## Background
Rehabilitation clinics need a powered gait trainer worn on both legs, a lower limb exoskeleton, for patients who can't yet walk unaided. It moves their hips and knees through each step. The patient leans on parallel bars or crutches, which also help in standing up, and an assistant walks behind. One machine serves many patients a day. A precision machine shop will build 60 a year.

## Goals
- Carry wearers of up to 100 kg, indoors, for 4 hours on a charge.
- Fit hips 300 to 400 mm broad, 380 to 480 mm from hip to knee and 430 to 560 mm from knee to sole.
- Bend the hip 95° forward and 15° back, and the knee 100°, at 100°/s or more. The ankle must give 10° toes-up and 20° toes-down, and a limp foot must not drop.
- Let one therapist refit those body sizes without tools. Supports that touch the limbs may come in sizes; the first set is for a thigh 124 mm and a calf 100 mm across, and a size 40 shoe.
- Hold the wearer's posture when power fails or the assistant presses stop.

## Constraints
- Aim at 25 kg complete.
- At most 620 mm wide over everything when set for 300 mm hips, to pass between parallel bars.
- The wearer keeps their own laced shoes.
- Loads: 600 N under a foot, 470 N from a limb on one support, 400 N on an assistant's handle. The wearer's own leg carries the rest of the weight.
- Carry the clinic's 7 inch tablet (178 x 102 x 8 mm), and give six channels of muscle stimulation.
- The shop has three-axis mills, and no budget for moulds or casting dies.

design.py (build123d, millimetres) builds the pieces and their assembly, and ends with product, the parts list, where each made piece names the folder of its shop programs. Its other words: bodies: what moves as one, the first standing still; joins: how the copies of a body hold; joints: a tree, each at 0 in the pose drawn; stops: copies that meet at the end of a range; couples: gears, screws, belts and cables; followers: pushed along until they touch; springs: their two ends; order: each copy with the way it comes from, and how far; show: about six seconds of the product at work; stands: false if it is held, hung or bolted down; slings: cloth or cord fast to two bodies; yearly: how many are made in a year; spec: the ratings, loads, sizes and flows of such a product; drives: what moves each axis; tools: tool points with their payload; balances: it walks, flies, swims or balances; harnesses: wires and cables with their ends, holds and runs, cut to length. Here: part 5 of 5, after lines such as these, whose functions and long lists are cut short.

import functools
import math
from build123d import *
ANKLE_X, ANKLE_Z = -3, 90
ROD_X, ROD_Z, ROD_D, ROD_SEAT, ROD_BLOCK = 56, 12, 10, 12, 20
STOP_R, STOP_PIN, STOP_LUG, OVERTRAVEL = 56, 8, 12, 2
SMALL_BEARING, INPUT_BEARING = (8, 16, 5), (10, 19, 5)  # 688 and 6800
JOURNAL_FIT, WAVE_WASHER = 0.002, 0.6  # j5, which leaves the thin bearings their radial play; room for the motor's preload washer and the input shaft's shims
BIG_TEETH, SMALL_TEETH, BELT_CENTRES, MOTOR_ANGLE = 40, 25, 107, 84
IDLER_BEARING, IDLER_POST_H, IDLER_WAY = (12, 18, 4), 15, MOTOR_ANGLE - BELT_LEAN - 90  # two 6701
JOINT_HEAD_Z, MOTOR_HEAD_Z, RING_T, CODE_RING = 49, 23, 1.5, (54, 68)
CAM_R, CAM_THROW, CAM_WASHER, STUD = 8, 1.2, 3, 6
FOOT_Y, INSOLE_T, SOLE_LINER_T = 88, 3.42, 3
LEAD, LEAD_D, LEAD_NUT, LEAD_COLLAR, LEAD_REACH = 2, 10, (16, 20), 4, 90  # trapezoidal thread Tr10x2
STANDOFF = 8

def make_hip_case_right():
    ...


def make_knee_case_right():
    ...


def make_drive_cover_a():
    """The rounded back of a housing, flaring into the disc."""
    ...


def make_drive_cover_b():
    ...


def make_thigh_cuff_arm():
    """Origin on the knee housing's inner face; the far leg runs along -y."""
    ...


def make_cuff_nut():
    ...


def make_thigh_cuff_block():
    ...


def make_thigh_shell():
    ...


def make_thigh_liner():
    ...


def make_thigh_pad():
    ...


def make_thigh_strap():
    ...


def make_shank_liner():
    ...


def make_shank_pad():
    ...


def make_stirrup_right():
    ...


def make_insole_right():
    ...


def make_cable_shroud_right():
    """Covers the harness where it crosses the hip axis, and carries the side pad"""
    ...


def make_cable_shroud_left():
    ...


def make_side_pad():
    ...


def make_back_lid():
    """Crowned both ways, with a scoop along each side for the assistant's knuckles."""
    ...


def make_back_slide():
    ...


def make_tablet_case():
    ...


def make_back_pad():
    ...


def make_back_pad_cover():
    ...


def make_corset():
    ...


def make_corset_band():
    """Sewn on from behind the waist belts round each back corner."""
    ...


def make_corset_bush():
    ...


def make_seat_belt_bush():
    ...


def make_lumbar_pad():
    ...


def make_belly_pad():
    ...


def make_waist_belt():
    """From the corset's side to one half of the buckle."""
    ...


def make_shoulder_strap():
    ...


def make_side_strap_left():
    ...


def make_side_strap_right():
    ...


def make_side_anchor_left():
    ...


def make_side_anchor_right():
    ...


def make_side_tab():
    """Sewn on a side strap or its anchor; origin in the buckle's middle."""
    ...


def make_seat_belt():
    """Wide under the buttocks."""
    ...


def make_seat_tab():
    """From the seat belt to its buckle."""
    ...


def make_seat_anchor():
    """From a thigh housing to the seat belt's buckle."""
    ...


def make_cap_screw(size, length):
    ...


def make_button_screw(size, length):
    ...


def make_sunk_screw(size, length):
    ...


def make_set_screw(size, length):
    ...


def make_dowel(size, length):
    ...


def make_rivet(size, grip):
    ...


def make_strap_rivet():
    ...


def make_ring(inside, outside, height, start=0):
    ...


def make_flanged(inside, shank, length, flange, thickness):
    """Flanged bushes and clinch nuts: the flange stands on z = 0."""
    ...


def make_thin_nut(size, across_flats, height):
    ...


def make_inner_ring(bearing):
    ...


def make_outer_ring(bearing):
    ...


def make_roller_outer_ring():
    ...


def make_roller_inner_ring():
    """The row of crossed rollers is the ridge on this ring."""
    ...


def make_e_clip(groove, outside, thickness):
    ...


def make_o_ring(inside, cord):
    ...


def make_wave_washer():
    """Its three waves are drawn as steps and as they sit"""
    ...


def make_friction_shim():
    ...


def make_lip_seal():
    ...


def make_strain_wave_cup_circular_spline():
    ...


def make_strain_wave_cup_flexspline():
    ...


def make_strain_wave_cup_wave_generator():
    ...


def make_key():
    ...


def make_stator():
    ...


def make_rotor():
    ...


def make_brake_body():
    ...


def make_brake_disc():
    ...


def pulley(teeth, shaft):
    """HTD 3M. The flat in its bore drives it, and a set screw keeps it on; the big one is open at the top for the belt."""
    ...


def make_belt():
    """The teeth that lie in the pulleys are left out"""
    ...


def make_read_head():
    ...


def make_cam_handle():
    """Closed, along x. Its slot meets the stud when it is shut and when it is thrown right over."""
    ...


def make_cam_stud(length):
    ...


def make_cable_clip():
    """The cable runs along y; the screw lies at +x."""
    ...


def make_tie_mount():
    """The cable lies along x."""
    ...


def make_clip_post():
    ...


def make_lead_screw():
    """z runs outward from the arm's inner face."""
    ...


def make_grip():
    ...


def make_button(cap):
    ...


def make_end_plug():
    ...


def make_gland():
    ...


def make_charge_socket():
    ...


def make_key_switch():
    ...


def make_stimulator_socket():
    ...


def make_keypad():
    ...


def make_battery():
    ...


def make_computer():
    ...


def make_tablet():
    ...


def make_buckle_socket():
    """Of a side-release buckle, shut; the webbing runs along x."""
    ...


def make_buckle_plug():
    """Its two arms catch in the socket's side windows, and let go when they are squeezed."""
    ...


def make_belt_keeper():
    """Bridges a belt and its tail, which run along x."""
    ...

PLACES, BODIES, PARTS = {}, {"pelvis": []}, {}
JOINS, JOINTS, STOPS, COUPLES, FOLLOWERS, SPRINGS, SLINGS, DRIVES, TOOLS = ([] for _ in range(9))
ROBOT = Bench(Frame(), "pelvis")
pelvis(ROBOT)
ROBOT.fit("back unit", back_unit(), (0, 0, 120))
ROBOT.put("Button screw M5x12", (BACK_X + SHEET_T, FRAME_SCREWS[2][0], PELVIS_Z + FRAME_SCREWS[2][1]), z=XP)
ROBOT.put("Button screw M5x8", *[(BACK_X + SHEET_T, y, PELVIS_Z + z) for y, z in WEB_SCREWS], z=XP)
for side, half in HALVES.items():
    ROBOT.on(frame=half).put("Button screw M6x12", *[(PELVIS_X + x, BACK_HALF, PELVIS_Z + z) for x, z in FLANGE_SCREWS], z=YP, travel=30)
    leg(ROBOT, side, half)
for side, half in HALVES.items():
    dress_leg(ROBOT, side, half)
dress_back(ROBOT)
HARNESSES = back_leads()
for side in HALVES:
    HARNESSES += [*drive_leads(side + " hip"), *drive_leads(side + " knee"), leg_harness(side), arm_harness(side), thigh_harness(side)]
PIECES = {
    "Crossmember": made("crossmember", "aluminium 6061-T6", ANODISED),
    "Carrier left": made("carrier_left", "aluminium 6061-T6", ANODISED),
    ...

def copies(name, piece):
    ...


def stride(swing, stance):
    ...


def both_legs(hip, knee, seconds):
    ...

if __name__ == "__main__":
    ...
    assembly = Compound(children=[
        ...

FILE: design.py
        *copies("Shank liner", make_shank_liner()),  # Shank liner
        *copies("Shank pad", make_shank_pad()),  # Shank pad
        *copies("Hip case right", make_hip_case_right()),  # Hip case right
        *copies("Knee case right", make_knee_case_right()),  # Knee case right
        *copies("Stirrup right", make_stirrup_right()),  # Stirrup right
        *copies("Insole right", make_insole_right()),  # Insole right
        *copies("Drive cover A", make_drive_cover_a()),  # Drive cover A
        *copies("Drive cover B", make_drive_cover_b()),  # Drive cover B
        *copies("Cable shroud left", make_cable_shroud_left()),  # Cable shroud left
        *copies("Side pad", make_side_pad()),  # Side pad
        *copies("Thigh cuff block", make_thigh_cuff_block()),  # Thigh cuff block
        *copies("Thigh shell", make_thigh_shell()),  # Thigh shell
        *copies("Thigh strap", make_thigh_strap()),  # Thigh strap
        *copies("Thigh liner", make_thigh_liner()),  # Thigh liner
        *copies("Thigh pad", make_thigh_pad()),  # Thigh pad
        *copies("Thigh cuff arm", make_thigh_cuff_arm()),  # Thigh cuff arm
        *copies("Cuff nut", make_cuff_nut()),  # Cuff nut
        *copies("Cable shroud right", make_cable_shroud_right()),  # Cable shroud right
        *copies("Back lid", make_back_lid()),  # Back lid
        *copies("Tablet case", make_tablet_case()),  # Tablet case
        *copies("Back slide", make_back_slide()),  # Back slide
        *copies("Shoulder strap", make_shoulder_strap()),  # Shoulder strap
        *copies("Back pad", make_back_pad()),  # Back pad
        *copies("Back pad cover", make_back_pad_cover()),  # Back pad cover
        *copies("Corset", make_corset()),  # Corset
        *copies("Corset band", make_corset_band()),  # Corset band
        *copies("Corset bush", make_corset_bush()),  # Corset bush
        *copies("Lumbar pad", make_lumbar_pad()),  # Lumbar pad
        *copies("Belly pad", make_belly_pad()),  # Belly pad
        *copies("Waist belt", make_waist_belt()),  # Waist belt
        *copies("Side strap left", make_side_strap_left()),  # Side strap left
        *copies("Side strap right", make_side_strap_right()),  # Side strap right
        *copies("Side anchor left", make_side_anchor_left()),  # Side anchor left
        *copies("Side anchor right", make_side_anchor_right()),  # Side anchor right
        *copies("Side tab", make_side_tab()),  # Side tab
        *copies("Seat anchor", make_seat_anchor()),  # Seat anchor
        *copies("Seat tab", make_seat_tab()),  # Seat tab
        *copies("Seat belt", make_seat_belt()),  # Seat belt
        *copies("Seat belt bush", make_seat_belt_bush()),  # Seat belt bush
        *copies("Battery", make_battery()),  # Battery
        *copies("Bearing 6800 inner", make_inner_ring(INPUT_BEARING)),  # Bearing 6800 inner
        *copies("Bearing 6800 outer", make_outer_ring(INPUT_BEARING)),  # Bearing 6800 outer
        *copies("Bearing 688 inner", make_inner_ring(SMALL_BEARING)),  # Bearing 688 inner
        *copies("Bearing 688 outer", make_outer_ring(SMALL_BEARING)),  # Bearing 688 outer
        *copies("Belt", make_belt()),  # Belt
        *copies("Belt keeper", make_belt_keeper()),  # Belt keeper
        *copies("Brake body", make_brake_body()),  # Brake body
        *copies("Brake disc", make_brake_disc()),  # Brake disc
        *copies("Buckle plug", make_buckle_plug()),  # Buckle plug
        *copies("Buckle socket", make_buckle_socket()),  # Buckle socket
        *copies("Cable clip", make_cable_clip()),  # Cable clip
        *copies("Cam handle", make_cam_handle()),  # Cam handle
        *copies("Cam stud 12", make_cam_stud(12)),  # Cam stud 12
        *copies("Cam stud 16", make_cam_stud(16)),  # Cam stud 16
        *copies("Cam stud 20", make_cam_stud(20)),  # Cam stud 20
        *copies("Cam stud 25", make_cam_stud(25)),  # Cam stud 25
        *copies("Cam stud 30", make_cam_stud(30)),  # Cam stud 30
        *copies("Cam stud 78", make_cam_stud(78)),  # Cam stud 78
        *copies("Cam washer", make_ring(6.2, 2 * CAM_R, CAM_WASHER)),  # Cam washer
        *copies("Charge socket", make_charge_socket()),  # Charge socket
        *copies("Circular spline", make_strain_wave_cup_circular_spline()),  # Circular spline
        *copies("Clinch nut M4", make_flanged(4, 5.4, 0.9, 7.9, 2)),  # Clinch nut M4
        *copies("Clinch nut M6", make_flanged(6, 8.7, 0.9, 11, 4)),  # Clinch nut M6
        *copies("Clip post", make_clip_post()),  # Clip post
        *copies("Computer", make_computer()),  # Computer
        *copies("Crank ring", make_o_ring(4, 1.2)),  # Crank ring
        *copies("End plug", make_end_plug()),  # End plug
        *copies("Flanged bush 12", make_flanged(12.02, 14, 8, 20, 1)),  # Flanged bush 12
        *copies("Flanged bush 8", make_flanged(8.03, 10, 6.5, 15, 1)),  # Flanged bush 8
        *copies("Flexspline", make_strain_wave_cup_flexspline()),  # Flexspline
        *copies("Friction shim", make_friction_shim()),  # Friction shim
        *copies("Gear pulley", pulley(BIG_TEETH, INPUT_BEARING[0])),  # Gear pulley
        *copies("Gland", make_gland()),  # Gland
        *copies("Gland nut", make_thin_nut(12, 15, 3)),  # Gland nut
        *copies("Grip", make_grip()),  # Grip
        *copies("Guide bush", make_ring(ROD_D, ROD_SEAT, 15)),  # Guide bush
        *copies("Idler bearing", make_ring(*IDLER_BEARING)),  # Idler bearing
        *copies("Idler post", make_ring(3.2, 8, IDLER_POST_H)),  # Idler post
        *copies("Idler washer", make_ring(3.2, 9, 0.8)),  # Idler washer
        *copies("Input shim", make_ring(13.6, 15.8, WAVE_WASHER)),  # Input shim
        *copies("Insert M3", make_ring(3, 4, 4, -4)),  # Insert M3
        *copies("Joint encoder ring", make_ring(*CODE_RING, RING_T)),  # Joint encoder ring
        *copies("Joint read head", make_read_head()),  # Joint read head
        *copies("Key", make_key()),  # Key
        *copies("Key switch", make_key_switch()),  # Key switch
        *copies("Keypad", make_keypad()),  # Keypad
        *copies("Knob clip", make_e_clip(5, 11, 0.7)),  # Knob clip
        *copies("Lead nut", make_ring(LEAD_D + 0.1, *LEAD_NUT)),  # Lead nut
        *copies("Lead screw", make_lead_screw()),  # Lead screw
        *copies("Lip seal", make_lip_seal()),  # Lip seal
        *copies("Motor encoder ring", make_ring(28, 38, RING_T)),  # Motor encoder ring
        *copies("Motor pulley", pulley(SMALL_TEETH, SMALL_BEARING[0])),  # Motor pulley
        *copies("Motor read head", make_read_head()),  # Motor read head
        *copies("Panel nut M12", make_thin_nut(12, 14, 2)),  # Panel nut M12
        *copies("Panel nut M16", make_thin_nut(16, 18, 2)),  # Panel nut M16
        *copies("Pin clip", make_e_clip(8, 16, 1)),  # Pin clip
        *copies("Rivet 4x7.3", make_rivet(4, 7.3)),  # Rivet 4x7.3
        *copies("Roller bearing inner", make_roller_inner_ring()),  # Roller bearing inner
        *copies("Roller bearing outer", make_roller_outer_ring()),  # Roller bearing outer
        *copies("Rotor", make_rotor()),  # Rotor
        *copies("Socket blue", make_stimulator_socket()),  # Socket blue
        *copies("Socket green", make_stimulator_socket()),  # Socket green
        *copies("Socket grey", make_stimulator_socket()),  # Socket grey
        *copies("Socket red", make_stimulator_socket()),  # Socket red
        *copies("Socket white", make_stimulator_socket()),  # Socket white
        *copies("Socket yellow", make_stimulator_socket()),  # Socket yellow
        *copies("Standoff M2.5", make_ring(2.5, 4.2, STANDOFF)),  # Standoff M2.5
        *copies("Standoff M3", make_ring(3, 4.2, STANDOFF)),  # Standoff M3
        *copies("Stator", make_stator()),  # Stator
        *copies("Step button", make_button(13)),  # Step button
        *copies("Stop button", make_button(17)),  # Stop button
        *copies("Stop pin", make_dowel(STOP_PIN, 28)),  # Stop pin
        *copies("Strap rivet", make_strap_rivet()),  # Strap rivet
        *copies("Strap washer", make_ring(4.3, 12, 1)),  # Strap washer
        *copies("Tablet", make_tablet()),  # Tablet
        *copies("Tie mount", make_tie_mount()),  # Tie mount
        *copies("Wave generator", make_strain_wave_cup_wave_generator()),  # Wave generator
        *copies("Wave washer", make_wave_washer()),  # Wave washer
        *copies("Button screw M2.5x6", make_button_screw(2.5, 6)),  # Button screw M2.5x6
        *copies("Button screw M2.5x3", make_button_screw(2.5, 3)),  # Button screw M2.5x3
        *copies("Button screw M3x30", make_button_screw(3, 30)),  # Button screw M3x30
        *copies("Button screw M3x8", make_button_screw(3, 8)),  # Button screw M3x8
        *copies("Button screw M4x10", make_button_screw(4, 10)),  # Button screw M4x10
        *copies("Button screw M4x6", make_button_screw(4, 6)),  # Button screw M4x6
        *copies("Button screw M4x8", make_button_screw(4, 8)),  # Button screw M4x8
        *copies("Button screw M5x10", make_button_screw(5, 10)),  # Button screw M5x10
        *copies("Button screw M5x12", make_button_screw(5, 12)),  # Button screw M5x12
        *copies("Button screw M5x16", make_button_screw(5, 16)),  # Button screw M5x16
        *copies("Button screw M5x3", make_button_screw(5, 3)),  # Button screw M5x3
        *copies("Button screw M5x6", make_button_screw(5, 6)),  # Button screw M5x6
        *copies("Button screw M5x8", make_button_screw(5, 8)),  # Button screw M5x8
        *copies("Button screw M6x12", make_button_screw(6, 12)),  # Button screw M6x12
        *copies("Button screw M6x16", make_button_screw(6, 16)),  # Button screw M6x16
        *copies("Button screw M6x45", make_button_screw(6, 45)),  # Button screw M6x45
        *copies("Cap screw M2.5x16", make_cap_screw(2.5, 16)),  # Cap screw M2.5x16
        *copies("Cap screw M3x10", make_cap_screw(3, 10)),  # Cap screw M3x10
        *copies("Cap screw M3x8", make_cap_screw(3, 8)),  # Cap screw M3x8
        *copies("Cap screw M4x16", make_cap_screw(4, 16)),  # Cap screw M4x16
        *copies("Cap screw M4x35", make_cap_screw(4, 35)),  # Cap screw M4x35
        *copies("Dowel 12x40", make_dowel(12, 40)),  # Dowel 12x40
        *copies("Dowel 3x16", make_dowel(3, 16)),  # Dowel 3x16
        *copies("Dowel 3x28", make_dowel(3, 28)),  # Dowel 3x28
        *copies("Dowel 3x8", make_dowel(3, 8)),  # Dowel 3x8
        *copies("Dowel 4x12", make_dowel(4, 12)),  # Dowel 4x12
        *copies("Dowel 4x40", make_dowel(4, 40)),  # Dowel 4x40
        *copies("Dowel 6x16", make_dowel(6, 16)),  # Dowel 6x16
        *copies("Dowel 8x40", make_dowel(8, 40)),  # Dowel 8x40
        *copies("Set screw M3x3", make_set_screw(3, 3)),  # Set screw M3x3
        *copies("Set screw M3x6", make_set_screw(3, 6)),  # Set screw M3x6
        *copies("Set screw M4x5", make_set_screw(4, 5)),  # Set screw M4x5
        *copies("Set screw M5x20", make_set_screw(5, 20)),  # Set screw M5x20
        *copies("Set screw M6x8", make_set_screw(6, 8)),  # Set screw M6x8
        *copies("Set screw M8x10", make_set_screw(8, 10)),  # Set screw M8x10
        *copies("Sunk screw M2.5x10", make_sunk_screw(2.5, 10)),  # Sunk screw M2.5x10
        *copies("Sunk screw M2.5x16", make_sunk_screw(2.5, 16)),  # Sunk screw M2.5x16
        *copies("Sunk screw M3x10", make_sunk_screw(3, 10)),  # Sunk screw M3x10
        *copies("Sunk screw M3x6", make_sunk_screw(3, 6)),  # Sunk screw M3x6
        *copies("Sunk screw M4x20", make_sunk_screw(4, 20)),  # Sunk screw M4x20
        *copies("Sunk screw M4x8", make_sunk_screw(4, 8)),  # Sunk screw M4x8
        *copies("Sunk screw M5x16", make_sunk_screw(5, 16)),  # Sunk screw M5x16
        *copies("Sunk screw M5x25", make_sunk_screw(5, 25)),  # Sunk screw M5x25
        *copies("Sunk screw M6x16", make_sunk_screw(6, 16)),  # Sunk screw M6x16
        *copies("Sunk screw M6x20", make_sunk_screw(6, 20)),  # Sunk screw M6x20
        *copies("Sunk screw M6x25", make_sunk_screw(6, 25)),  # Sunk screw M6x25
        *copies("Sunk screw M8x20", make_sunk_screw(8, 20)),  # Sunk screw M8x20
    ])

product = {
    "name": "Lower-limb rehabilitation exoskeleton",
    "yearly": 60,
    "pieces": PIECES,
    "bodies": BODIES,
    "joins": JOINS,
    "joints": JOINTS,
    "stops": STOPS,
    "couples": COUPLES,
    "followers": FOLLOWERS,
    "springs": SPRINGS,
    "slings": SLINGS,
    "drives": DRIVES,
    "tools": TOOLS,
    "balances": True,
    "stands": False,
    "harnesses": HARNESSES,
    "order": ROBOT.steps,
    "show": [*stride("right", "left"), *stride("left", "right"), both_legs(0, 0, 0.6), both_legs(92, 96, 1.5), both_legs(0, 0, 2.5)],
    "spec": {"grams": 25000, "volts": 25.55, "run_hours": 4,
             "loads": [{"on": "Shank shell-1", "newtons": 470, "way": [1, 0, 0]}, {"on": "Thigh shell-1", "newtons": 470, "way": [-1, 0, 0]},
                       {"on": "Handle tube-1", "newtons": 400, "way": [0, 0, 1]}, {"on": "Stirrup left-1", "newtons": 600, "way": [0, 0, 1], "at": [ANKLE_X, FOOT_Y, 0]}]},
}
